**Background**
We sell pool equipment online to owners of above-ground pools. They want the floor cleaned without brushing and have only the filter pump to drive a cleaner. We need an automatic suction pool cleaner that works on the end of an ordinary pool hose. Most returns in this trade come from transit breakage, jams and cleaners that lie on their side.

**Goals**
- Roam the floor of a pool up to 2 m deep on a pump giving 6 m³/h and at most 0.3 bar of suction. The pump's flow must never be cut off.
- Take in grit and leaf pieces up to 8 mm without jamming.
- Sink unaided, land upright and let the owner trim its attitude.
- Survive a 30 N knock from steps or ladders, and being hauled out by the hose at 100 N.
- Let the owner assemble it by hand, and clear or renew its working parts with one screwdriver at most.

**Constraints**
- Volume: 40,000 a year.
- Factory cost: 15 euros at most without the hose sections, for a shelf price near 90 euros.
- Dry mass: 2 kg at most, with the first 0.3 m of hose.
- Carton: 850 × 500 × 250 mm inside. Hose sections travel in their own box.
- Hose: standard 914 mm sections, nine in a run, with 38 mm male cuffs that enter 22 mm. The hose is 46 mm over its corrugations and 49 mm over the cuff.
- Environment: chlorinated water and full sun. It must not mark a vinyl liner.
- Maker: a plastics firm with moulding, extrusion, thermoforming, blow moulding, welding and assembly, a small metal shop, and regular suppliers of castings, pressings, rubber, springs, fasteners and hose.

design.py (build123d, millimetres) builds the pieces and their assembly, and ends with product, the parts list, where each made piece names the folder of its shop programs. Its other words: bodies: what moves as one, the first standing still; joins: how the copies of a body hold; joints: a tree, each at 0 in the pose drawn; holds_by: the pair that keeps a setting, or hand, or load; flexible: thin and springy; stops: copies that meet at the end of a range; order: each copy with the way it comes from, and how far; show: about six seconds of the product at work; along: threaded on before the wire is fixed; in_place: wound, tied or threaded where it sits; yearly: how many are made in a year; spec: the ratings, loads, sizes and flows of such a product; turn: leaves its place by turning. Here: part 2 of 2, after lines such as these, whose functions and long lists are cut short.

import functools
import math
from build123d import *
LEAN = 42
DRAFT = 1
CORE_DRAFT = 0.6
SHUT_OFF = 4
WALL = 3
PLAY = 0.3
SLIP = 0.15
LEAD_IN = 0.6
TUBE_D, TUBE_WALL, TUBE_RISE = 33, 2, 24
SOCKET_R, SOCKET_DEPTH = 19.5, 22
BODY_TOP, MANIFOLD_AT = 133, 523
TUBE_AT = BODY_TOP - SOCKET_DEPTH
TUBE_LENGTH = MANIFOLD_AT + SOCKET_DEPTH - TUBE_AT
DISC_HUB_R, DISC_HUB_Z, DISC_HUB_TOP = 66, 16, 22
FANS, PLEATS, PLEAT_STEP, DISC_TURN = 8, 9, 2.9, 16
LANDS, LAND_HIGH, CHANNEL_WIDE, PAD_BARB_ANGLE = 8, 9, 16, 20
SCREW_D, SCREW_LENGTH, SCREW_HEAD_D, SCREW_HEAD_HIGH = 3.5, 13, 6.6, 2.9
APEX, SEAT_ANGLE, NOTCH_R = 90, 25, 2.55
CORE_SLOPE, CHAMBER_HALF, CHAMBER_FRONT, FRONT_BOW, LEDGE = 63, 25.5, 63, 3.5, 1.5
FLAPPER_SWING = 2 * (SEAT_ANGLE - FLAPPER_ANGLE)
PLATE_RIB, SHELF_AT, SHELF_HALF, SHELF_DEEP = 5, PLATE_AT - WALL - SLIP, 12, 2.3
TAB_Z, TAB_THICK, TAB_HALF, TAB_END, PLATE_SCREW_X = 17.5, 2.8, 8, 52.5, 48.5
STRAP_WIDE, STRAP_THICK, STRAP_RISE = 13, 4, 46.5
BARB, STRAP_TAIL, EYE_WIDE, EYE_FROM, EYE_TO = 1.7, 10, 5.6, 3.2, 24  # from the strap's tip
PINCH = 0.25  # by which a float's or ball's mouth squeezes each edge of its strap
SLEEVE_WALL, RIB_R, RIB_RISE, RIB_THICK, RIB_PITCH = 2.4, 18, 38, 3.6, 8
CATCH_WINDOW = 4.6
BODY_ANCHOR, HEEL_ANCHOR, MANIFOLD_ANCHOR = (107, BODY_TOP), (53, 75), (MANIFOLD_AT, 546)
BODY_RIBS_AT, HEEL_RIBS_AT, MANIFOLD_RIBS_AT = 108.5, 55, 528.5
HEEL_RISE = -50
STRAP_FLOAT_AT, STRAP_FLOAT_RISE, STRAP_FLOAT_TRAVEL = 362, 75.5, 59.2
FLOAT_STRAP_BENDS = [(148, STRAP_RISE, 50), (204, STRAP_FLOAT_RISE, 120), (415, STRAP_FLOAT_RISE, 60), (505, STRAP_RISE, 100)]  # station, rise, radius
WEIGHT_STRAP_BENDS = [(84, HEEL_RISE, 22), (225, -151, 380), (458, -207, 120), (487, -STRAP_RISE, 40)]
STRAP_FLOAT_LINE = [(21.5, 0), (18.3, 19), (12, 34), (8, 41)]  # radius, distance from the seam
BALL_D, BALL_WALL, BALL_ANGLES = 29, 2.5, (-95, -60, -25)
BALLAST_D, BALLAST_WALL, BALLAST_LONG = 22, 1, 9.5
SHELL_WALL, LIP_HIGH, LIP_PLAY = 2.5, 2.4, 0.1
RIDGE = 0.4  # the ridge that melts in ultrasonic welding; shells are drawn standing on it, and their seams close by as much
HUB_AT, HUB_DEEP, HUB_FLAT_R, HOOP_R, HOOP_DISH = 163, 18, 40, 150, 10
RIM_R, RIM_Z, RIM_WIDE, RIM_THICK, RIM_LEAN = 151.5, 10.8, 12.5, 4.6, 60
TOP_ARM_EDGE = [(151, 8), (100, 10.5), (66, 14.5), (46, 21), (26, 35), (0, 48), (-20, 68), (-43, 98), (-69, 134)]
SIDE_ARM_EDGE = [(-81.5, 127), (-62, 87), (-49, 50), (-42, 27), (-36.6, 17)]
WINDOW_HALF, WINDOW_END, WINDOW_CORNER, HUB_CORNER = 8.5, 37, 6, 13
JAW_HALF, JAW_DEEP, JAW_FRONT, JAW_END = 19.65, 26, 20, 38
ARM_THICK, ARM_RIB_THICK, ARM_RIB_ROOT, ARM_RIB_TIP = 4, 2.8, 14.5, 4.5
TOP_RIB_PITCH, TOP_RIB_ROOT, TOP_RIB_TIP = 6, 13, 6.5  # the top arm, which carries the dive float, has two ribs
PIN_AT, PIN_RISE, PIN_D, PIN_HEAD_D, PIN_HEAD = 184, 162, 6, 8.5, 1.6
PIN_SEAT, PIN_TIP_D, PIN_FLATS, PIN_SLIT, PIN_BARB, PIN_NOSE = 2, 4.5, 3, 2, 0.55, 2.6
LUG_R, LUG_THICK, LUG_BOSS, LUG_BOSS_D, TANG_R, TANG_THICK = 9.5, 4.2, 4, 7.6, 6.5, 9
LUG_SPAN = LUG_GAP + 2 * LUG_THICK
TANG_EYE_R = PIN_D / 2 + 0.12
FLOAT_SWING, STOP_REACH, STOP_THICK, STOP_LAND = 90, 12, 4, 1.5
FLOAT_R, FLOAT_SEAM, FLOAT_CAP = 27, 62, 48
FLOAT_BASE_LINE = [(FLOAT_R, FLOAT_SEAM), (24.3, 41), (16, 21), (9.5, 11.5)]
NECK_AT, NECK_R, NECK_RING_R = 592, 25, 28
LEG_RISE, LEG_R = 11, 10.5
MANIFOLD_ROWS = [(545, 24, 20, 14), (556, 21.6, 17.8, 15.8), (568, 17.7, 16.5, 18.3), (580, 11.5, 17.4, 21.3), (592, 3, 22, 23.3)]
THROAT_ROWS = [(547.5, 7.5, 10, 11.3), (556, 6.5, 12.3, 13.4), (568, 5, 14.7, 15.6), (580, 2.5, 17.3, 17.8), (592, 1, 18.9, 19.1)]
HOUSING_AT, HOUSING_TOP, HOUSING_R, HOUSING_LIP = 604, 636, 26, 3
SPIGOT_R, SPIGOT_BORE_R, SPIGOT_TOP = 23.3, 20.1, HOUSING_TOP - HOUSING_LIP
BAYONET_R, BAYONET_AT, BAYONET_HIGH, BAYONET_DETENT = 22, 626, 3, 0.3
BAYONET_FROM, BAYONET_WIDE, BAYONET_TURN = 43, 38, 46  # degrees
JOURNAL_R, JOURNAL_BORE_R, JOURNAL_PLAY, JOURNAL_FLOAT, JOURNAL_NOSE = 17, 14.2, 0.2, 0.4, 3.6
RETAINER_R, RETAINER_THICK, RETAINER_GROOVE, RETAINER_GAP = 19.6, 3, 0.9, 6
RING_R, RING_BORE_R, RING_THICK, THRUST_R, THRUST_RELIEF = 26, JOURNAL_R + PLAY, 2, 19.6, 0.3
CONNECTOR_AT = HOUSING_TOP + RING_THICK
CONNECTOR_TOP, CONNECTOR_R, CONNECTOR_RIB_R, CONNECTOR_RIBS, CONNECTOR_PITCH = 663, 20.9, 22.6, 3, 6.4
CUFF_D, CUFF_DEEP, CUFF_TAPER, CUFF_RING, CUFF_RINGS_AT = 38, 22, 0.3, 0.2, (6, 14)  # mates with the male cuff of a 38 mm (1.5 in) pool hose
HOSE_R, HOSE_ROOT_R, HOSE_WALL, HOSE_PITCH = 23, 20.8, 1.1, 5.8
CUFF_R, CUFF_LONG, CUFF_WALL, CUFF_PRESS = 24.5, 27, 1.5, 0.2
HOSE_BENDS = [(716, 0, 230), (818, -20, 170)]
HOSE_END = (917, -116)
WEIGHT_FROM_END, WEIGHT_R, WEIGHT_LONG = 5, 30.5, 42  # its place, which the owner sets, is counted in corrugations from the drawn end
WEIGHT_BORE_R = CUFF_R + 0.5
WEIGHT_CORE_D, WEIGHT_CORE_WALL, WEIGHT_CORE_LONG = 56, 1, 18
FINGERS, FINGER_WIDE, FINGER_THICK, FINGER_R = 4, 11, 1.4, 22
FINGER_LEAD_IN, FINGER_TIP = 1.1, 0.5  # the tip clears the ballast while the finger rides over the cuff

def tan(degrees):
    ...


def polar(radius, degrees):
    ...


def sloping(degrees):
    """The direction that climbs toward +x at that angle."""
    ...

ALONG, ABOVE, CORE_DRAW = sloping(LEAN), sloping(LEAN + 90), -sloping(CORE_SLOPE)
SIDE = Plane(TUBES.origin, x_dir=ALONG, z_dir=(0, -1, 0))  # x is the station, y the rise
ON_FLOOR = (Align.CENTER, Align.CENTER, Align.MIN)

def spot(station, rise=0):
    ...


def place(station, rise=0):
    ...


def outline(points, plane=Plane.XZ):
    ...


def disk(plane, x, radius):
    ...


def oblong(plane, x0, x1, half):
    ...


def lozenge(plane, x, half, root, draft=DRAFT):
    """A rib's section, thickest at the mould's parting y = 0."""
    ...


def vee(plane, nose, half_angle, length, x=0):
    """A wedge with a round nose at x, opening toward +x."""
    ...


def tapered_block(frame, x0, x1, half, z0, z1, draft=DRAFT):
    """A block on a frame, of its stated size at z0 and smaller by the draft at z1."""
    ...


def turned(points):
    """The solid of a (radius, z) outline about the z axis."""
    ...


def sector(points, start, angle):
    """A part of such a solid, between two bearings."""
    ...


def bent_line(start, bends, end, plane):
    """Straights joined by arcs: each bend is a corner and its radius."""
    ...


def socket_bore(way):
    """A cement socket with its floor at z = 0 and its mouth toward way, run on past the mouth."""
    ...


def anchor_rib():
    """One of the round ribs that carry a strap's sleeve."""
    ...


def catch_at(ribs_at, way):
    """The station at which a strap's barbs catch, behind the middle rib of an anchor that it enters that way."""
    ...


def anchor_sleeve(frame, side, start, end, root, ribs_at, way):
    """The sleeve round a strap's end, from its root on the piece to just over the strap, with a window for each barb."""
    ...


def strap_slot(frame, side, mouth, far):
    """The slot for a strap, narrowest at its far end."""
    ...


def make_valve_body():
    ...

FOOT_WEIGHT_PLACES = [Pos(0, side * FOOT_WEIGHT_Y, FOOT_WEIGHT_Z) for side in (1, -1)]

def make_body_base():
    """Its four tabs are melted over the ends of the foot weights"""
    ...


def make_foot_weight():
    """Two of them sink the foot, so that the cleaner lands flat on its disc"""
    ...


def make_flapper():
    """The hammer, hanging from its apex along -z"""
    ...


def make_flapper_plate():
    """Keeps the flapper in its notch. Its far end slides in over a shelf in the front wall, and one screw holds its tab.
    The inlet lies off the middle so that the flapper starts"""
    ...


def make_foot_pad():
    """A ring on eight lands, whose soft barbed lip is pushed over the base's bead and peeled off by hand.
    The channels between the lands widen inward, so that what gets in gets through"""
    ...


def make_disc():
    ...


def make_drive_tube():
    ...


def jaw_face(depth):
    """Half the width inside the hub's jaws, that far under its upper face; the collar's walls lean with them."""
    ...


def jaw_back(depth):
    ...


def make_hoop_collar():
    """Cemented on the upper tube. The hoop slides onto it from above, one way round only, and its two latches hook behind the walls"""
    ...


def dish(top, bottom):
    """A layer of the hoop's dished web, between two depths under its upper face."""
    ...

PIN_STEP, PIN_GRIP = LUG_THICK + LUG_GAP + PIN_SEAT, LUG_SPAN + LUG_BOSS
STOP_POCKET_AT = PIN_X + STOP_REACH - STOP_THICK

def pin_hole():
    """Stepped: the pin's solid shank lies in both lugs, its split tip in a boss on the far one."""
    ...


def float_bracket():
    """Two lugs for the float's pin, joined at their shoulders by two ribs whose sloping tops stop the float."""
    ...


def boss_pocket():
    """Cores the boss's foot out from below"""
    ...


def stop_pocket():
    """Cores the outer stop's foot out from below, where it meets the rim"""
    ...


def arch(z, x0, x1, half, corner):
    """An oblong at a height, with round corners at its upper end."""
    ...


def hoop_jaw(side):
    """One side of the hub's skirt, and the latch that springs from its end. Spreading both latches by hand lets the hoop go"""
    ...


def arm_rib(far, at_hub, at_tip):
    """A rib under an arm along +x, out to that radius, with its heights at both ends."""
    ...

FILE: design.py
def make_hoop():
    with BuildPart() as bow:  # the skirt's closed end, round the strap's window
        for face, grow, mode in ((jaw_back, WALL, Mode.ADD), (jaw_face, 0, Mode.SUBTRACT)):
            loft([arch(-depth, JAW_FRONT - 4 + grow, WINDOW_END + 0.3 + face(depth) - JAW_HALF, face(depth), HUB_CORNER + grow)
                  for depth in (1, HUB_DEEP)], ruled=True, mode=mode)
    with BuildPart() as hoop:
        with BuildSketch(Plane.XY.offset(-5)):
            with BuildLine():
                edges = [[(x, way * y) for x, y in edge] for way in (1, -1) for edge in (TOP_ARM_EDGE, SIDE_ARM_EDGE)]
                for edge in edges:
                    Spline(edge)
                for a, b in ((edges[0][-1], edges[1][0]), (edges[2][-1], edges[3][0]), (edges[0][0], edges[2][0]), (edges[1][-1], edges[3][-1])):
                    Line(a, b)
            make_face()
        extrude(amount=HOOP_DISH + 10)
        revolve(outline(dish(0, ARM_THICK)), Axis.Z, mode=Mode.INTERSECT)
        with BuildSketch(Plane.XZ):
            with Locations((RIM_R, RIM_Z)):
                Ellipse(RIM_WIDE / 2, RIM_THICK / 2, rotation=RIM_LEAN)
        revolve(axis=Axis.Z)
        # the way in for the collar, and the window for the strap
        with BuildPart(mode=Mode.PRIVATE) as ribs:
            with GridLocations(0, TOP_RIB_PITCH, 1, 2):
                add(arm_rib(STOP_POCKET_AT + 1, TOP_RIB_ROOT, TOP_RIB_TIP))
            with PolarLocations(0, 2, 120, 240):
                add(arm_rib(HOOP_R - 1, ARM_RIB_ROOT, ARM_RIB_TIP))
            loft([arch(-depth, -60, WINDOW_END + 1.5, JAW_HALF + 1.5, HUB_CORNER) for depth in (0, JAW_DEEP)], mode=Mode.SUBTRACT)
        with BuildSketch(Plane.XY.offset(-ARM_THICK - 1)):
            Circle(JAW_HALF - SLIP)
            add(oblong(Plane.XY, -60, 0, JAW_HALF + 0.1))
            add(arch(0, 0, WINDOW_END, WINDOW_HALF, WINDOW_CORNER))
        extrude(amount=HOOP_DISH, mode=Mode.SUBTRACT)
        add([bow.part, hoop_jaw(1), hoop_jaw(-1), ribs.part])
        add(float_bracket())
        add([pin_hole(), boss_pocket(), stop_pocket()], mode=Mode.SUBTRACT)
    return hoop.part


def lip_outline(inner, outer, way):
    """The lip by which one shell sits in the other, with the ridge on its tip"""
    middle, draft = (inner + outer) / 2, LIP_HIGH * tan(DRAFT)
    return [(r, way * z) for r, z in [(inner, -0.5), (outer, -0.5), (outer - draft, LIP_HIGH), (middle + 0.1, LIP_HIGH + RIDGE),
                                      (middle - 0.1, LIP_HIGH + RIDGE), (inner + draft, LIP_HIGH)]]


def seam_lip(radius, wall, way):
    return turned(lip_outline(radius - wall + 0.05, radius - wall / 2, way))


def seam_recess(radius, wall):
    outer = radius - wall / 2 + LIP_PLAY
    return turned([(radius - wall - 1, -1), (outer + 0.03, -1), (outer - 0.03, LIP_HIGH), (radius - wall - 1, LIP_HIGH)])


def ogive(line, way):
    """The solid of a curve of (radius, z) that leaves its seam along the axis."""
    with BuildPart() as solid:
        with BuildSketch(Plane.XZ):
            with BuildLine():
                end = Vector(*line[-1]) - Vector(*line[-2])
                Spline(line, tangents=[(-0.012, way), (end.X * 1.15, end.Y)])
                Polyline(line[-1], (0, line[-1][1]), (0, line[0][1]), line[0])
            make_face()
        revolve(axis=Axis.Z)
    return solid.part


def inside(line, wall, way):
    """The curve one wall inside a shell's."""
    points = [Vector(*p) for p in line]
    steps = [(points[min(k + 1, len(points) - 1)] - points[k - 1]).normalized() for k in range(1, len(points))]
    inner = [p + Vector(-way * t.Y, way * t.X) * wall for p, t in zip(points[1:], steps)]
    return [(line[0][0] - wall, line[0][1]), *[(p.X, p.Y) for p in inner[:-1]], (inner[-1].X + 1.5, line[-1][1] - way * wall)]


def tang_pocket(grow=0):
    """Cores the tang out from inside the float"""
    x, y = TANG_R - 3 + grow, TANG_THICK / 2 - 2.8 + grow
    return tapered_block(Plane.XY, -x, x, y, FLOAT_BASE_LINE[-1][1] + 2 * SHELL_WALL, PIN_D / 2 + 3 - grow)


def make_float_base():
    neck_r, neck = FLOAT_BASE_LINE[-1]
    with BuildPart() as tang:
        extrude(vee(Plane((0, 0, 0), x_dir=(0, 0, 1), z_dir=(0, 1, 0)), TANG_R, CORE_DRAFT, neck + 1), TANG_THICK, both=True)
        add(tapered_block(Plane.XY, -10, 10, TANG_THICK / 2 + 0.05, neck + 2, -TANG_R - 1, CORE_DRAFT), mode=Mode.INTERSECT)
        # the blend from the neck into the tang
        revolve(outline([(0, LUG_R + 0.2), (TANG_THICK / 2 + 0.5, LUG_R + 0.2), (neck_r - 0.2, neck - 0.2), (neck_r - 0.2, neck + 0.5),
                         (0, neck + 0.5)]), Axis.Z)
    with BuildPart() as base:
        add(ogive(FLOAT_BASE_LINE, -1))
        add(ogive(inside(FLOAT_BASE_LINE, SHELL_WALL, -1), -1), mode=Mode.SUBTRACT)
        add(Pos(0, 0, FLOAT_SEAM) * seam_lip(FLOAT_R, SHELL_WALL, 1))
        add(tang.part)
        add(tang_pocket(), mode=Mode.SUBTRACT)
        with BuildSketch(Plane.XZ):
            Circle(TANG_EYE_R)
        extrude(amount=TANG_THICK, both=True, mode=Mode.SUBTRACT)
    return base.part


def make_float_cap():
    with BuildPart() as cap:
        with BuildSketch(Plane.XZ):
            Ellipse(FLOAT_R, FLOAT_CAP)
            Ellipse(FLOAT_R - SHELL_WALL, FLOAT_CAP - SHELL_WALL, mode=Mode.SUBTRACT)
            Rectangle(2 * FLOAT_R, 2 * FLOAT_CAP, align=Align.MIN, mode=Mode.INTERSECT)
        revolve(axis=Axis.Z)
        add(seam_recess(FLOAT_R, SHELL_WALL), mode=Mode.SUBTRACT)
    return cap.part


def make_float_pin():
    """Solid through the tang and into both lugs. Its split tip has flats, so that the barbs close up to pass the boss"""
    grip, tip, end = PIN_GRIP + PLAY, PIN_TIP_D / 2, PIN_GRIP + PLAY + PIN_NOSE
    with BuildPart() as pin:
        revolve(outline([(0, -PIN_HEAD), (PIN_HEAD_D / 2, -PIN_HEAD + 0.4), (PIN_HEAD_D / 2, -0.1), (PIN_D / 2, 0), (PIN_D / 2, PIN_STEP - 0.1),
                         (tip, PIN_STEP + 0.9), (tip, grip), (tip + PIN_BARB, grip + 0.05), (tip + PIN_BARB, grip + 0.4), (tip - 0.25, end), (0, end)]), Axis.Z)
        with BuildSketch(Plane.XZ):
            with Locations((0, end)):
                SlotOverall(2 * (end - PIN_STEP + 0.6), PIN_SLIT, rotation=90)
        extrude(amount=PIN_D, both=True, mode=Mode.SUBTRACT)
        for side in (1, -1):
            flat = [(PIN_D / 2 + 0.3, PIN_STEP - 0.4), (PIN_FLATS / 2, PIN_STEP + 1.4), (PIN_FLATS / 2, end + 1), (PIN_D / 2 + 0.3, end + 1)]
            extrude(outline([(side * y, z) for y, z in flat], Plane.YZ), PIN_D, both=True, mode=Mode.SUBTRACT)
    return pin.part


# ---------------------------------------------------------------- manifold and swivel; z is the station
def lobed(station, rise, radius, waist):
    """Two lobes, joined by arcs that run into them smoothly."""
    sweep_r = (rise ** 2 + waist ** 2 - radius ** 2) / (2 * (waist - radius))
    x, y = rise + radius * rise / (sweep_r - radius), radius * (sweep_r - waist) / (sweep_r - radius)
    with BuildSketch(Plane.XY.offset(station)) as section:
        with BuildLine():
            for way in (1, -1):
                ThreePointArc((way * x, -way * y), (way * (rise + radius), 0), (way * x, way * y))
                ThreePointArc((way * x, way * y), (0, way * waist), (-way * x, way * y))
        make_face()
    return section.sketch


def spigot_r(station):
    return SPIGOT_R - (station - HOUSING_AT) * tan(0.5)


def spigot_bore_r(station):
    return SPIGOT_BORE_R + (station - NECK_AT) * tan(0.5)


def bayonet_groove(turn):
    """The way of one of the housing's lugs: down from the spigot's end, then round over a detent."""
    floor, low, high = BAYONET_R - SLIP, BAYONET_AT - PLAY, BAYONET_AT + BAYONET_HIGH + SLIP
    start, ridge = BAYONET_FROM + turn - 0.5, BAYONET_FROM + BAYONET_WIDE + turn + 3.2
    with BuildPart() as groove:
        add(sector([(floor, low), (NECK_R, low - 0.2), (NECK_R, high + 0.1), (floor, high)], start, BAYONET_TURN + BAYONET_WIDE + 1.5))
        add(sector([(floor, high - 1), (SPIGOT_R + 1, high - 1), (SPIGOT_R + 1, SPIGOT_TOP + 1), (floor, SPIGOT_TOP + 1)],
                   start + BAYONET_TURN - 0.5, BAYONET_WIDE + 2))
        with Locations((*polar(BAYONET_R + BAYONET_DETENT - 2.5, ridge), low - 1)):
            Cylinder(2.5, BAYONET_HIGH + 2, align=ON_FLOOR, mode=Mode.SUBTRACT)
    return groove.part


@functools.cache
def manifold_skin():
    shoulder = MANIFOLD_AT + SOCKET_DEPTH
    with BuildPart() as skin:
        loft([lobed(*row) for row in MANIFOLD_ROWS])
        revolve(outline([(0, NECK_AT - 1.5), (NECK_R - 1, NECK_AT - 1.5), (NECK_RING_R, NECK_AT), (NECK_RING_R, NECK_AT + 2), (NECK_R, NECK_AT + 3),
                         (NECK_R, HOUSING_AT - PLAY - 0.1), (SPIGOT_R, HOUSING_AT - PLAY), (spigot_r(SPIGOT_TOP), SPIGOT_TOP - LEAD_IN),
                         (spigot_r(SPIGOT_TOP) - LEAD_IN, SPIGOT_TOP), (0, SPIGOT_TOP)]), Axis.Z)
        add([bayonet_groove(0), bayonet_groove(180)], mode=Mode.SUBTRACT)
        for side in (1, -1):
            with Locations((side * TUBE_RISE, 0, MANIFOLD_AT - 1)):
                Cylinder(SOCKET_R, SOCKET_DEPTH + 1.3, align=ON_FLOOR)
            add(anchor_sleeve(Plane.XY, side, MANIFOLD_ANCHOR[0] - 1, MANIFOLD_ANCHOR[1], 38, MANIFOLD_RIBS_AT, 1))
            with Locations([(side * RIB_RISE, 0, MANIFOLD_RIBS_AT + k * RIB_PITCH) for k in range(3)]):
                add(anchor_rib())
        extrude(outline([(-9, MANIFOLD_AT + 4), (9, MANIFOLD_AT + 4), (9, shoulder + 1), (-9, shoulder + 1)]), WALL / 2, both=True)
        for k in range(3):
            extrude(lozenge(Plane.ZY, MANIFOLD_RIBS_AT + k * RIB_PITCH, 16, WALL), 16, both=True)
    return skin.part


@functools.cache
def manifold_throat():
    """The room that is open toward the swivel."""
    with BuildPart() as throat:
        loft([lobed(*row) for row in THROAT_ROWS], ruled=True)
        revolve(outline([(0, NECK_AT - 0.5), (SPIGOT_BORE_R, NECK_AT - 0.5), (spigot_bore_r(SPIGOT_TOP + 1), SPIGOT_TOP + 1),
                         (0, SPIGOT_TOP + 1)]), Axis.Z)
    return throat.part


@functools.cache
def manifold_bores():
    """All that is open toward the tubes: sockets, passages and strap slots."""
    shoulder, bore = MANIFOLD_AT + SOCKET_DEPTH, TUBE_D / 2 - 1
    with BuildPart() as bores:
        for side in (1, -1):
            with BuildPart(mode=Mode.PRIVATE) as passage:
                loft([disk(Plane.XY.offset(shoulder), side * TUBE_RISE, SOCKET_R - WALL - 0.3),
                      disk(Plane.XY.offset(NECK_AT + 1), side * LEG_RISE, LEG_R)], ruled=True)
                with Locations((side * TUBE_RISE, 0, shoulder - 1)):
                    Cone(bore, bore - 0.7, NECK_AT - shoulder - 2, align=ON_FLOOR, mode=Mode.INTERSECT)
            add(passage.part)
            add(Pos(side * TUBE_RISE, 0, shoulder) * socket_bore(-1))
            add(strap_slot(Plane.XY, side, *MANIFOLD_ANCHOR))
        add(tapered_block(Plane.XY, -62, 62, 26, MANIFOLD_AT, MANIFOLD_AT - 10, 0))
    return bores.part


def make_manifold():
    with BuildPart() as manifold:
        add(manifold_skin())
        add(manifold_throat(), mode=Mode.SUBTRACT)
        add(manifold_bores(), mode=Mode.SUBTRACT)
    return manifold.part


def journal_r(station):
    return JOURNAL_R - (CONNECTOR_AT - station) * tan(CORE_DRAFT)


def bayonet_windows():
    """Over each lug a window lets the mould's steel in; the white ring covers them"""
    top, high = BAYONET_AT + BAYONET_HIGH - HOUSING_AT, HOUSING_TOP - HOUSING_AT + 1
    outer = spigot_r(HOUSING_AT + top) + SLIP + 0.05
    half = BAYONET_WIDE / 2 + 0.2
    with BuildPart() as window:
        add(sector([(BAYONET_R - 0.05, top), (outer, top), (outer + 0.4, high), (BAYONET_R - 0.45, high)], -half - 3, 2 * half + 6))
        for side in (1, -1):
            split(bisect_by=Plane((0, 0, top), z_dir=(*polar(1, side * (half + 90)), -tan(SHUT_OFF))), keep=Keep.BOTTOM)
    return [Rot(0, 0, BAYONET_FROM + BAYONET_WIDE / 2 + turn) * window.part for turn in (0, 180)]


def make_swivel_housing():
    """A barrel that twists off the manifold by hand, with the connector's long bearing inside it"""
    high, seat, lug = HOUSING_TOP - HOUSING_AT, SPIGOT_TOP - HOUSING_AT, BAYONET_AT - HOUSING_AT
    mouth, top, low = SPIGOT_R + SLIP, journal_r(HOUSING_TOP) + JOURNAL_PLAY, journal_r(HOUSING_AT) + JOURNAL_PLAY
    sleeve, face = spigot_bore_r(HOUSING_AT) - PLAY, high - THRUST_RELIEF
    with BuildPart() as barrel:
        revolve(outline([(mouth + LEAD_IN, 0), (HOUSING_R + 2.6, 0), (HOUSING_R + 2.6, 2), (HOUSING_R, 3.2), (HOUSING_R - 0.3, high - 4.5),
                         (HOUSING_R + 1, high - 3.5), (HOUSING_R + 0.9, face), (THRUST_R + 0.3, face), (THRUST_R, high), (top + 0.4, high), (top, high - 0.4),
                         (low, 0), (sleeve - LEAD_IN, 0), (sleeve, LEAD_IN), (spigot_bore_r(SPIGOT_TOP) - PLAY, seat), (spigot_r(SPIGOT_TOP) + SLIP, seat),
                         (mouth, LEAD_IN)]), Axis.Z)
        for turn in (0, 180):
            add(sector([(BAYONET_R + 0.4, lug), (mouth + 0.5, lug), (mouth + 0.5, lug + BAYONET_HIGH), (BAYONET_R, lug + BAYONET_HIGH), (BAYONET_R, lug + 0.4)],
                       BAYONET_FROM + turn, BAYONET_WIDE))
        add(bayonet_windows(), mode=Mode.SUBTRACT)
    return barrel.part


def make_swivel_ring():
    """The white thrust ring that suction pulls the connector down on; it bears near its bore only."""
    with BuildPart() as ring:
        with BuildSketch():
            Circle(RING_R)
            Circle(RING_BORE_R, mode=Mode.SUBTRACT)
        extrude(amount=RING_THICK)
    return ring.part


GROOVE_TOP = HOUSING_AT - JOURNAL_FLOAT + SLIP
GROOVE_END = GROOVE_TOP - RETAINER_THICK - 2 * SLIP
GROOVE_R = journal_r(GROOVE_END) - RETAINER_GROOVE


def make_hose_connector():
    high, floor = CONNECTOR_TOP - CONNECTOR_AT, CONNECTOR_TOP - CONNECTOR_AT - CUFF_DEEP
    upper, lower, end = (station - CONNECTOR_AT for station in (GROOVE_TOP, GROOVE_END, GROOVE_END - JOURNAL_NOSE))

    def socket(depth):
        return CUFF_D / 2 - CUFF_TAPER * depth / CUFF_DEEP

    # two saw-tooth rings in the socket bite into the cuff
    rings = [point for depth in CUFF_RINGS_AT for point in ((socket(depth - 2), high - depth + 2), (socket(depth) - CUFF_RING, high - depth),
                                                            (socket(depth), high - depth - 0.2))]
    journal = [(GROOVE_R - 0.4, end), (journal_r(GROOVE_END - 1.2), lower - 1.2), (journal_r(GROOVE_END), lower), (GROOVE_R, lower), (GROOVE_R, upper),
               (journal_r(GROOVE_TOP), upper), (JOURNAL_R, 0), (THRUST_R, 0), (THRUST_R + 0.3, THRUST_RELIEF), (RING_R, THRUST_RELIEF)]
    with BuildPart() as connector:
        with BuildSketch(Plane.XZ):
            with BuildLine():
                Polyline((CONNECTOR_R, high), (CUFF_D / 2 + 0.5, high), (socket(1), high - 1), *rings, (socket(CUFF_DEEP), floor),
                         (JOURNAL_BORE_R + 1.5, floor), (JOURNAL_BORE_R, floor - 1.5), (JOURNAL_BORE_R + end * tan(CORE_DRAFT), end), *journal,
                         (RING_R, 1.9), (CONNECTOR_R, 3.6), close=True)
            make_face()
            with Locations([(CONNECTOR_RIB_R - 2.2, high - 2.6 - k * CONNECTOR_PITCH) for k in range(CONNECTOR_RIBS)]):
                with BuildSketch(mode=Mode.PRIVATE) as bead:
                    Circle(2.2)
                    Rectangle(3, 6, align=(Align.MIN, Align.CENTER), mode=Mode.INTERSECT)
                add(bead.sketch)
        revolve(axis=Axis.Z)
    return connector.part


def make_swivel_retainer():
    """A split ring in the journal's groove. The manifold's bore keeps it from opening until the housing is taken off"""
    with BuildPart() as retainer:
        with BuildSketch():
            Circle(RETAINER_R)
            Circle(GROOVE_R, mode=Mode.SUBTRACT)
            Rectangle(2 * RETAINER_R, RETAINER_GAP, align=(Align.MAX, Align.CENTER), mode=Mode.SUBTRACT)
        extrude(amount=RETAINER_THICK)
    return retainer.part


# ---------------------------------------------------------------- straps, strap float and balls
STRAP_END = catch_at(MANIFOLD_RIBS_AT, 1) + STRAP_TAIL


def float_strap_line(plane):
    return bent_line((catch_at(BODY_RIBS_AT, -1) - STRAP_TAIL, STRAP_RISE), FLOAT_STRAP_BENDS, (STRAP_END, STRAP_RISE), plane)


def weight_strap_line(plane):
    return bent_line((catch_at(HEEL_RIBS_AT, -1) - STRAP_TAIL, HEEL_RISE), WEIGHT_STRAP_BENDS, (STRAP_END, -STRAP_RISE), plane)


def strap_ends(line):
    """A frame at each end, with z running into the strap."""
    return [Plane(line @ t, x_dir=(0, 0, 1), z_dir=(line % t) * way) for t, way in ((0, 1), (1, -1))]


def strap_eye(end, run_on=1):
    """The eye in a strap's end. Its barbed sides are joined at the tip, so a pull doesn't fold them; pressing both in lets go"""
    middle = Plane(end.from_local_coords((0, 0, (EYE_FROM + EYE_TO) / 2)), x_dir=end.z_dir, z_dir=(0, 1, 0))
    with BuildPart() as eye:
        with BuildSketch(middle.offset(-STRAP_THICK)):
            SlotOverall(EYE_TO - EYE_FROM, EYE_WIDE - 0.1)
        extrude(amount=1.5 * STRAP_THICK + run_on, taper=-CORE_DRAFT)
    return eye.part


def strap(line):
    """x is the station and y the rise."""
    # A strap is moulded in the curve that it hangs in
    half, edge = STRAP_WIDE / 2, STRAP_THICK / 2 - 0.2
    side = [(edge - 0.7, -half), (edge, -half + 0.7), (STRAP_THICK / 2, 0), (edge, half - 0.7), (edge - 0.7, half)]
    catch, toe = STRAP_TAIL - SLIP, STRAP_TAIL - CATCH_WINDOW - 0.3
    barb = [(toe, half - 1), (toe, half - 0.1), (catch - 0.6, half + BARB), (catch, half + BARB), (catch, half - 1)]
    ends = strap_ends(line)
    with BuildPart() as band:
        sweep(outline([(z, y) for y, z in side] + [(z, -y) for y, z in side[::-1]], ends[0]), line)
        for end in ends:
            flat = Plane(end.origin, x_dir=end.z_dir, z_dir=end.y_dir)
            for up in (1, -1):
                extrude(outline([(run, up * z) for run, z in barb], flat), edge - 0.1, both=True)
                extrude(outline([(-1, up * (half - 1.8)), (2.5, up * (half + 0.3)), (-1, up * (half + 0.3))], flat), STRAP_THICK, both=True, mode=Mode.SUBTRACT)
            add(strap_eye(end), mode=Mode.SUBTRACT)
    return band.part


def make_float_strap():
    return strap(float_strap_line(Plane.XY))


def make_weight_strap():
    return strap(weight_strap_line(Plane.XY))


def strap_float_mouth():
    """The way through the strap float; at the tip it pinches the strap's edges."""
    long, thick, wide = STRAP_FLOAT_LINE[-1][1], STRAP_THICK / 2 + 0.1, STRAP_WIDE / 2
    rows = [(long + 0.5, thick, wide - PINCH), (long - 2, thick + 0.03, wide - PINCH + 0.03), (long - 5, thick + 0.06, wide + PLAY),
            (-1, thick + 0.45, wide + 0.7)]
    with BuildPart() as way:
        loft([oblong(Plane.XY.offset(z), -x, x, y) for z, x, y in rows], ruled=True)
    return way.part


def ball_mouth():
    half = STRAP_THICK / 2 - 0.05
    return tapered_block(Plane.XY, -half, half, STRAP_WIDE / 2 - PINCH - 0.05, BALL_D / 2 + 1, BALL_D / 4, -DRAFT)


def strap_float_shell(lipped):
    """Half of the strap float. A sleeve through it takes the strap, and is welded like the rim to keep the air in"""
    radius, long = STRAP_FLOAT_LINE[0][0], STRAP_FLOAT_LINE[-1][1]
    thick, wide = STRAP_THICK / 2 + 1.5, STRAP_WIDE / 2 + 1.7  # the middle of the sleeve's wall, at the seam
    with BuildPart() as room:
        add(ogive(inside(STRAP_FLOAT_LINE, SHELL_WALL, 1), 1))
        add(tapered_block(Plane.XY, -thick - 1.4, thick + 1.4, wide + 1.4, long, -1, CORE_DRAFT), mode=Mode.SUBTRACT)
    with BuildPart() as ridge:
        for way, mode in ((1, Mode.ADD), (-1, Mode.SUBTRACT)):
            loft([oblong(Plane.XY.offset(z), -thick - way * half, thick + way * half, wide + way * half) for z, half in ((0.1, 0.6), (-RIDGE, 0.1))],
                 mode=mode)
    with BuildPart() as shell:
        add(ogive(STRAP_FLOAT_LINE, 1))
        add(room.part, mode=Mode.SUBTRACT)
        if lipped:
            add([seam_lip(radius, SHELL_WALL, -1), ridge.part])
        else:
            add(seam_recess(radius, SHELL_WALL), mode=Mode.SUBTRACT)
        add(strap_float_mouth(), mode=Mode.SUBTRACT)
    return shell.part

def make_strap_float_base():
    return strap_float_shell(True)


def make_strap_float_cap():
    return strap_float_shell(False)


def ball_shell(lipped):
    """Half of a ball; its mouth pinches the strap's edges."""
    radius, seat = BALL_D / 2, BALLAST_D / 2 + 0.2
    with BuildPart() as room:
        Sphere(radius - BALL_WALL)
        Cone(seat + 0.3, seat - 0.3, BALL_D, mode=Mode.INTERSECT)
    with BuildPart() as shell:
        Sphere(radius, arc_size1=0, align=None)
        add(room.part, mode=Mode.SUBTRACT)
        if lipped:
            add(seam_lip(radius, radius - seat, -1))
        else:
            add(seam_recess(radius, radius - seat), mode=Mode.SUBTRACT)
        add(ball_mouth(), mode=Mode.SUBTRACT)
    return shell.part


def make_ball_base():
    return ball_shell(True)


def make_ball_cap():
    return ball_shell(False)


def ballast(diameter, wall, long):
    with BuildPart() as ring:
        with BuildSketch():
            Circle(diameter / 2)
            Circle(diameter / 2 - wall, mode=Mode.SUBTRACT)
        extrude(amount=long / 2, both=True)
    return ring.part


def make_ball_ballast():
    return ballast(BALLAST_D, BALLAST_WALL, BALLAST_LONG)


# ---------------------------------------------------------------- hose, hose weight and screws
def hose_line(plane):
    return bent_line((CONNECTOR_TOP + CUFF_LONG, 0), HOSE_BENDS, HOSE_END, plane)


def hose_section(line, run):
    return Plane(line @ (run / line.length), x_dir=(0, 1, 0), z_dir=line % (run / line.length))


def make_hose():
    """The first 0.3 m of a 914 mm section; z is the station. It bends freely, and about nine sections run on to the skimmer"""
    line, corrugations = hose_line(Plane.ZX), []
    for k in range(int(line.length / HOSE_PITCH)):
        with BuildPart(mode=Mode.PRIVATE) as corrugation:
            for less, mode in ((0, Mode.ADD), (HOSE_WALL, Mode.SUBTRACT)):
                loft([disk(hose_section(line, (k + share) * HOSE_PITCH), 0, radius - less)
                      for share, radius in ((0, HOSE_ROOT_R), (0.5, HOSE_R), (1, HOSE_ROOT_R))], mode=mode)
        corrugations.append(corrugation.part)
    spigot = CUFF_D / 2 + CUFF_PRESS
    cuff = [(spigot - CUFF_TAPER - 0.4, -CUFF_DEEP), (spigot - CUFF_TAPER, 1.5 - CUFF_DEEP), (spigot, -1), (spigot + 0.2, 1), (CUFF_R - 1, 15),
            (CUFF_R, 22), (HOSE_R, CUFF_LONG - 1.5), (HOSE_ROOT_R + 0.3, CUFF_LONG + 0.1)]
    with BuildPart() as hose:
        add(corrugations)
        revolve(outline([(r, CONNECTOR_TOP + z) for r, z in cuff + [(r - CUFF_WALL, z) for r, z in cuff[::-1]]]), Axis.Z)
    return hose.part


def finger_face():
    """The inner face of a finger of the hose weight, from its root to its nose, which lies between two corrugations."""
    return [(WEIGHT_BORE_R + 0.1, WEIGHT_LONG / 2 - SHELL_WALL), (HOSE_R + 0.1, 2.3), (FINGER_R, 0.9), (FINGER_R, -1.3)]


def make_weight_shell():
    """Half of the hose weight's cover. Its bore passes the hose's cuff, and its sprung fingers ride over the cuff and click into the corrugations.
    Half of its rim has a lip and half a recess"""
    high, seat, roof = WEIGHT_LONG / 2, WEIGHT_CORE_LONG / 2 + 0.1, WEIGHT_LONG / 2 - SHELL_WALL
    outer = WEIGHT_CORE_D / 2 + 0.2
    step, face = (outer + WEIGHT_R) / 2, finger_face()
    with BuildPart() as finger:
        back = [(r + FINGER_THICK, z) for r, z in face[1::-1]]
        tip = [(FINGER_R + FINGER_LEAD_IN + out, face[-1][1] - FINGER_LEAD_IN) for out in (0, FINGER_TIP)]
        add(sector([*face, *tip, *back, (back[-1][0], roof + 1), (face[0][0] + 0.3, roof + 1)], -30, 60))
        for side in (1, -1):
            split(bisect_by=Plane((0, side * FINGER_WIDE / 2, roof), z_dir=(0, side, -tan(DRAFT))), keep=Keep.BOTTOM)
    with BuildPart() as shell:
        revolve(outline([(face[0][0], roof), (outer - 0.1, roof), (outer + 0.15, 0), (WEIGHT_R, 0), (WEIGHT_R - 0.4, high - 3), (WEIGHT_R - 1.2, high - 1),
                         (WEIGHT_R - 3, high), (WEIGHT_BORE_R + 0.9, high), (WEIGHT_BORE_R + 0.2, high - 0.8)]), Axis.Z)
        with PolarLocations(0, FINGERS, 90 / FINGERS):
            add(finger.part)
        with PolarLocations(0, FINGERS, -90 / FINGERS):  # ribs that the ballast ends on
            add(tapered_block(Plane.XY, outer - 1.8, outer + 0.8, 1, roof + 1, seat))
        revolve(outline(lip_outline(outer + 0.2, step, -1), Plane.XZ.rotated((0, 0, 1))), Axis.Z, 178)
        revolve(outline([(outer - 1, 0), (step + LIP_PLAY, 0), (step + LIP_PLAY - 0.05, LIP_HIGH), (outer - 1, LIP_HIGH)]),
                Axis.Z, -180, mode=Mode.SUBTRACT)
    return shell.part


def make_weight_ballast():
    return ballast(WEIGHT_CORE_D, WEIGHT_CORE_WALL, WEIGHT_CORE_LONG)


def make_screw():
    with BuildPart() as screw:
        revolve(outline([(0, -SCREW_LENGTH), (0.35, -SCREW_LENGTH), (SCREW_D / 2, -SCREW_LENGTH + 2.8), (SCREW_D / 2, 0), (SCREW_HEAD_D / 2, 0),
                         (SCREW_HEAD_D / 2, 1.7), (2.25, SCREW_HEAD_HIGH), (0, SCREW_HEAD_HIGH)]), Axis.Z)
    return screw.part


# ---------------------------------------------------------------- places
FLIP = Rot(180, 0, 0)
FLAPPER_PLACE = place(APEX) * Rot(0, FLAPPER_SWING / 2, 0)
FLOAT_PLACE = place(PIN_AT, PIN_RISE) * Rot(0, -FLOAT_SWING / 2, 0)
FLOAT_WAY = sloping(LEAN - FLOAT_SWING / 2)
BALL_ARC = next(edge for edge in weight_strap_line(SIDE).edges().filter_by(GeomType.CIRCLE) if abs(edge.radius - WEIGHT_STRAP_BENDS[2][2]) < 0.01)
BALL_ORBIT = math.sqrt(BALL_ARC.radius ** 2 - (BALL_D / 2 - BALL_WALL / 2) ** 2)
BALL_PLACES = [Plane(BALL_ARC.arc_center + sloping(LEAN + angle) * BALL_ORBIT, x_dir=sloping(LEAN + angle),
                     z_dir=sloping(LEAN + angle + 90)).location for angle in BALL_ANGLES]
HOSE_LINE = hose_line(SIDE)
HOSE_WAY = HOSE_LINE % 1
WEIGHT_PLACE = hose_section(HOSE_LINE, (int(HOSE_LINE.length / HOSE_PITCH) - WEIGHT_FROM_END) * HOSE_PITCH).location
HALVES = (Pos(0, 0, RIDGE / 2), FLIP * Pos(0, 0, RIDGE / 2))

if __name__ == "__main__":
    tube, foot_weight, weight_shell = make_drive_tube(), make_foot_weight(), make_weight_shell()
    ball_base, ball_cap, ball_ballast = make_ball_base(), make_ball_cap(), make_ball_ballast()
    assembly = Compound(children=[
        Location() * make_valve_body(),  # Valve body-1
        Location() * make_body_base(),  # Body base-1
        FLAPPER_PLACE * make_flapper(),  # Flapper-1
        Location() * make_flapper_plate(),  # Flapper plate-1
        Location() * make_foot_pad(),  # Foot pad-1
        Pos(PLATE_SCREW_X, 0, TAB_Z - TAB_THICK) * FLIP * make_screw(),  # Screw-1
        *[at * foot_weight for at in FOOT_WEIGHT_PLACES],  # Foot weight
        Rot(0, 0, DISC_TURN) * make_disc(),  # Disc-1
        *[place(TUBE_AT, side * TUBE_RISE) * tube for side in (1, -1)],  # Drive tube
        place(BODY_TOP, TUBE_RISE) * make_hoop_collar(),  # Hoop collar-1
        place(HUB_AT, TUBE_RISE) * make_hoop(),  # Hoop-1
        FLOAT_PLACE * make_float_base(),  # Dive float base-1
        FLOAT_PLACE * Pos(0, 0, FLOAT_SEAM + RIDGE) * make_float_cap(),  # Dive float cap-1
        place(PIN_AT, PIN_RISE) * Rot(90, 0, 0) * Pos(0, 0, -LUG_SPAN / 2 - 0.05) * make_float_pin(),  # Float pin-1
        place(0) * make_manifold(),  # Manifold-1
        place(HOUSING_AT) * make_swivel_housing(),  # Swivel housing-1
        place(HOUSING_TOP) * make_swivel_ring(),  # Swivel ring-1
        place(CONNECTOR_AT) * make_hose_connector(),  # Hose connector-1
        place(GROOVE_END + SLIP) * make_swivel_retainer(),  # Swivel retainer-1
        SIDE.location * make_float_strap(),  # Float strap-1
        SIDE.location * make_weight_strap(),  # Weight strap-1
        place(STRAP_FLOAT_AT, STRAP_FLOAT_RISE) * HALVES[1] * make_strap_float_base(),  # Strap float base-1
        place(STRAP_FLOAT_AT, STRAP_FLOAT_RISE) * HALVES[0] * make_strap_float_cap(),  # Strap float cap-1
        *[at * HALVES[1] * ball_base for at in BALL_PLACES],  # Ball base
        *[at * HALVES[0] * ball_cap for at in BALL_PLACES],  # Ball cap
        *[at * ball_ballast for at in BALL_PLACES],  # Ball ballast
        place(0) * make_hose(),  # Hose-1
        *[WEIGHT_PLACE * half * weight_shell for half in HALVES],  # Hose weight shell
        WEIGHT_PLACE * make_weight_ballast(),  # Hose weight ballast-1
    ])

BALLS, DOWN = range(1, len(BALL_ANGLES) + 1), [0, 0, -1]
RED, BLACK, GREY = "#bd2c16 plastic", "#222224 plastic", "#3c3c3e plastic"


def made(name, material, finish, **more):
    return {name: {"folder": name.lower().replace(" ", "_"), "material": material, "finish": finish, **more}}


product = {
    "name": "Twin-tube suction pool cleaner",
    "yearly": 40000,
    # The TPU is a polyether grade, filled to 1.2 g/cm3: disc 80 Shore A, straps and foot pad 90 Shore A, flapper 60 Shore D.
    # All plastics are stabilised against sun and chlorine.
    # The regulator valve, skimmer cone and return diverter, which stay at the pool's wall, are left out
    "pieces": {
        **made("Valve body", "ASA", BLACK),
        **made("Body base", "ASA", BLACK, set=True),
        **made("Foot weight", "stainless steel 316", "stainless steel 316"),
        **made("Flapper", "TPU", "white plastic"),
        **made("Flapper plate", "ASA", BLACK),
        **made("Foot pad", "TPU", BLACK),
        **made("Disc", "TPU", RED),
        **made("Drive tube", "ASA", RED),
        **made("Hoop collar", "ASA", RED),
        **made("Hoop", "PP", RED),
        **made("Dive float base", "ASA", RED),
        **made("Dive float cap", "ASA", RED),
        **made("Float pin", "ASA", RED),
        **made("Manifold", "ASA", BLACK),
        **made("Swivel housing", "ASA", BLACK),
        **made("Swivel ring", "PTFE", "white plastic"),
        **made("Hose connector", "PP", BLACK),
        **made("Swivel retainer", "ASA", BLACK),
        **made("Float strap", "TPU", GREY),
        **made("Weight strap", "TPU", GREY),
        **made("Strap float base", "ASA", RED),
        **made("Strap float cap", "ASA", RED),
        **made("Ball base", "ASA", GREY),
        **made("Ball cap", "ASA", GREY),
        **made("Ball ballast", "stainless steel 316", "stainless steel 316"),
        **made("Hose weight shell", "PP", "#f2d50f plastic"),
        **made("Hose weight ballast", "stainless steel 316", "stainless steel 316"),
        "Screw": {"bought": "TAPPING 3.5x13", "material": "stainless steel 316", "finish": "stainless steel 316"},
        "Hose": {"bought": "corrugated pool hose with 38 mm male cuff", "material": "LDPE", "finish": "#e4eef8 plastic", "grams": 45, "flexible": True},
    },
    "bodies": {
        "head": ["Valve body-1"],
        "disc": ["Disc-1"],
        "flapper": ["Flapper-1"],
        "dive float": ["Dive float base-1", "Dive float cap-1"],
        "hose": ["Hose connector-1", "Swivel retainer-1", "Hose-1", "Hose weight shell-1", "Hose weight shell-2", "Hose weight ballast-1"],
        "strap float": ["Strap float base-1", "Strap float cap-1"],
    },
    # glue is solvent cement; welds are ultrasonic, and each float is leak-tested
    "joins": [
        ["Body base-1", "Valve body-1", "glue"],
        *[[f"Drive tube-{n}", socket, "glue"] for n in (1, 2) for socket in ("Valve body-1", "Manifold-1")],
        ["Hoop collar-1", "Drive tube-1", "glue"],
        *[["Body base-1", f"Foot weight-{n}", "stake"] for n in (1, 2)],
        ["Foot pad-1", "Body base-1", "snap"],
        ["Swivel housing-1", "Manifold-1", "snap"],
        ["Hoop-1", "Hoop collar-1", "snap"],
        ["Float pin-1", "Hoop-1", "snap"],
        ["Swivel retainer-1", "Hose connector-1", "snap"],
        *[[strap, anchor, "snap"] for strap in ("Float strap-1", "Weight strap-1") for anchor in ("Valve body-1", "Manifold-1")],
        ["Dive float cap-1", "Dive float base-1", "weld"],
        ["Strap float cap-1", "Strap float base-1", "weld"],
        *[[f"Ball cap-{n}", f"Ball base-{n}", "weld"] for n in BALLS],
        # both halves of a ball pinch the strap, and a hand slides it along the whole flexing strap to trim the cleaner
        *[[f"Ball cap-{n}", "Weight strap-1", "press"] for n in BALLS],
        ["Hose weight shell-1", "Hose weight shell-2", "weld"],
        # the weight clicks along the hose from corrugation to corrugation
        ["Hose weight shell-1", "Hose-1", "snap"],
        ["Hose-1", "Hose connector-1", "press"],
    ],
    "joints": [
        {"name": "disc", "type": "hinge", "on": "head", "moves": "disc", "at": [0, 0, DISC_HUB_Z], "axis": [0, 0, 1]},
        {"name": "flapper", "type": "hinge", "on": "head", "moves": "flapper", "at": spot(APEX), "axis": [0, 1, 0], "range": [0, FLAPPER_SWING],
         "holds_by": "load"},
        {"name": "dive float", "type": "hinge", "on": "head", "moves": "dive float", "at": spot(PIN_AT, PIN_RISE), "axis": [0, -1, 0],
         "range": [0, FLOAT_SWING], "holds_by": "load"},
        {"name": "swivel", "type": "hinge", "on": "head", "moves": "hose", "at": spot(HOUSING_TOP), "axis": ALONG, "holds_by": "load"},
        # The float also slides 120 mm the other way, up to the manifold, as the strap flexes; only the strap's straight run is given
        {"name": "strap float", "type": "slide", "on": "head", "moves": "strap float", "at": spot(STRAP_FLOAT_AT, STRAP_FLOAT_RISE),
         "axis": -ALONG, "range": [0, STRAP_FLOAT_TRAVEL], "holds_by": ["Strap float cap-1", "Float strap-1"]},
    ],
    "stops": [
        *[{"joint": "flapper", "at": angle, "between": ["Flapper-1", "Valve body-1"]} for angle in (0, FLAPPER_SWING)],
        *[{"joint": "dive float", "at": angle, "between": ["Dive float base-1", "Hoop-1"]} for angle in (0, FLOAT_SWING)],
        # with the dive float lifted, the strap float goes on to the hoop
        {"joint": "strap float", "at": STRAP_FLOAT_TRAVEL, "between": ["Strap float base-1", "Dive float cap-1"]},
    ],
    "order": [
        {"put": ["Body base-1"]},
        {"put": ["Foot weight-1", "Foot weight-2"], "from": DOWN, "travel": 25},
        {"put": ["Valve body-1"], "from": sloping(CORE_SLOPE - 3), "travel": 80},
        {"put": ["Flapper-1"], "from": CORE_DRAW, "travel": 120},
        {"put": ["Flapper plate-1"], "path": [-ABOVE * (SHELF_DEEP + 0.5), CORE_DRAW * 90]},
        {"put": ["Screw-1"], "from": DOWN, "travel": 25},
        {"put": ["Disc-1"], "from": DOWN, "travel": 25},
        {"put": ["Foot pad-1"], "from": DOWN, "travel": 25},
        {"put": ["Drive tube-1", "Drive tube-2"], "from": ALONG, "travel": 40},
        {"put": ["Hoop collar-1"], "from": ALONG, "travel": TUBE_LENGTH},
        {"put": ["Manifold-1"], "from": ALONG, "travel": 40},
        {"group": "swivel", "steps": [
            {"put": ["Hose connector-1"]},
            {"put": ["Swivel ring-1"], "from": -ALONG, "travel": 50},
            {"put": ["Swivel housing-1"], "from": -ALONG, "travel": 50},
            {"put": ["Swivel retainer-1"], "from": -ALONG, "travel": 15}]},
        # the housing's bayonet clicks over a detent at the end of its turn
        {"put": ["@swivel"], "turn": {"at": spot(HOUSING_AT), "axis": ALONG, "angle": BAYONET_TURN}, "from": ALONG, "travel": 50},
        {"group": "hoop", "steps": [
            {"put": ["Hoop-1"]},
            {"group": "dive float", "steps": [{"put": ["Dive float base-1"]}, {"put": ["Dive float cap-1"], "from": FLOAT_WAY, "travel": 15}]},
            {"put": ["@dive float"], "from": ALONG, "travel": 40},
            {"put": ["Float pin-1"], "from": [0, -1, 0], "travel": 30}]},
        {"put": ["@hoop"], "path": [ABOVE * 69, ALONG * 40, -ABOVE * 3, ALONG * (CONNECTOR_TOP - HUB_AT)]},
        # the float and the balls are threaded on their straps first, and then the straps' ends are clicked in
        {"put": ["Float strap-1"], "in_place": "threaded"},
        {"group": "strap float", "steps": [{"put": ["Strap float base-1"]}, {"put": ["Strap float cap-1"], "from": ALONG, "travel": 15}]},
        {"put": ["@strap float"], "along": "Float strap-1"},
        {"put": ["Weight strap-1"], "in_place": "threaded"},
        *[step for n, at in zip(BALLS, BALL_PLACES) for step in (
            {"group": f"ball {n}", "steps": [{"put": [f"Ball base-{n}"]},
                                             *[{"put": [f"Ball {name}-{n}"], "from": Plane(at).z_dir, "travel": 20} for name in ("ballast", "cap")]]},
            {"put": [f"@ball {n}"], "along": "Weight strap-1"})],
        {"put": ["Hose-1"], "from": ALONG, "travel": 40},
        {"group": "hose weight", "steps": [{"put": ["Hose weight shell-2"]},
                                           *[{"put": [name], "from": HOSE_WAY, "travel": 40}
                                             for name in ("Hose weight ballast-1", "Hose weight shell-1")]]},
        {"put": ["@hose weight"], "from": HOSE_WAY, "travel": 60},
    ],
    "show": [
        {"move": {"dive float": FLOAT_SWING}, "seconds": 0.8},
        *[{"move": {"flapper": FLAPPER_SWING * (beat % 2), "disc": 12 * beat, "swivel": round(100 * math.sin(beat * math.pi / 8))}, "seconds": 0.25,
           "steady": True} for beat in range(1, 17)],
        {"move": {"strap float": STRAP_FLOAT_TRAVEL / 2}, "seconds": 0.6},
        {"move": {"dive float": 0, "strap float": 0}, "seconds": 0.8},
    ],
    # 6 m3/h is 1.4 m/s in the foot pad's channels and 2.5 m/s in the open tube.
    # Flooded, the cleaner weighs about 100 g in water, 23 mm from its foot's centre; the hose weight's 20 g offset the sunk part of the hose.
    "spec": {
        "grams": 1660,
        "use": "outdoor, wet",
        "depth_m": 2,
        # hauled out by its hose; the hoop and the dive float knocked at twice the cleaner's push; the water hammer
        "loads": [{"on": "Hose connector-1", "newtons": 100, "way": ALONG},
                  {"on": "Hoop-1", "newtons": 30, "way": -ALONG, "at": spot(HUB_AT + RIM_Z, TUBE_RISE + RIM_R)},
                  {"on": "Dive float cap-1", "newtons": 30, "way": [0, 1, 0], "at": spot(PIN_AT, PIN_RISE) + FLOAT_WAY * FLOAT_SEAM},
                  {"in": "Drive tube-1", "bar": 1}],
        # The 0.3 bar is suction; the flapper always leaves one tube open.
        # The foot pad's channels let in dirt to 9 mm; from its mouth on, the way is twice as wide.
        "flows": [{"of": "water", "bar": 0.3, "in": [0, 0, LAND_HIGH + 1], "out": spot(*HOSE_END) - HOSE_WAY * 5, "bore": 18}],
    },
}
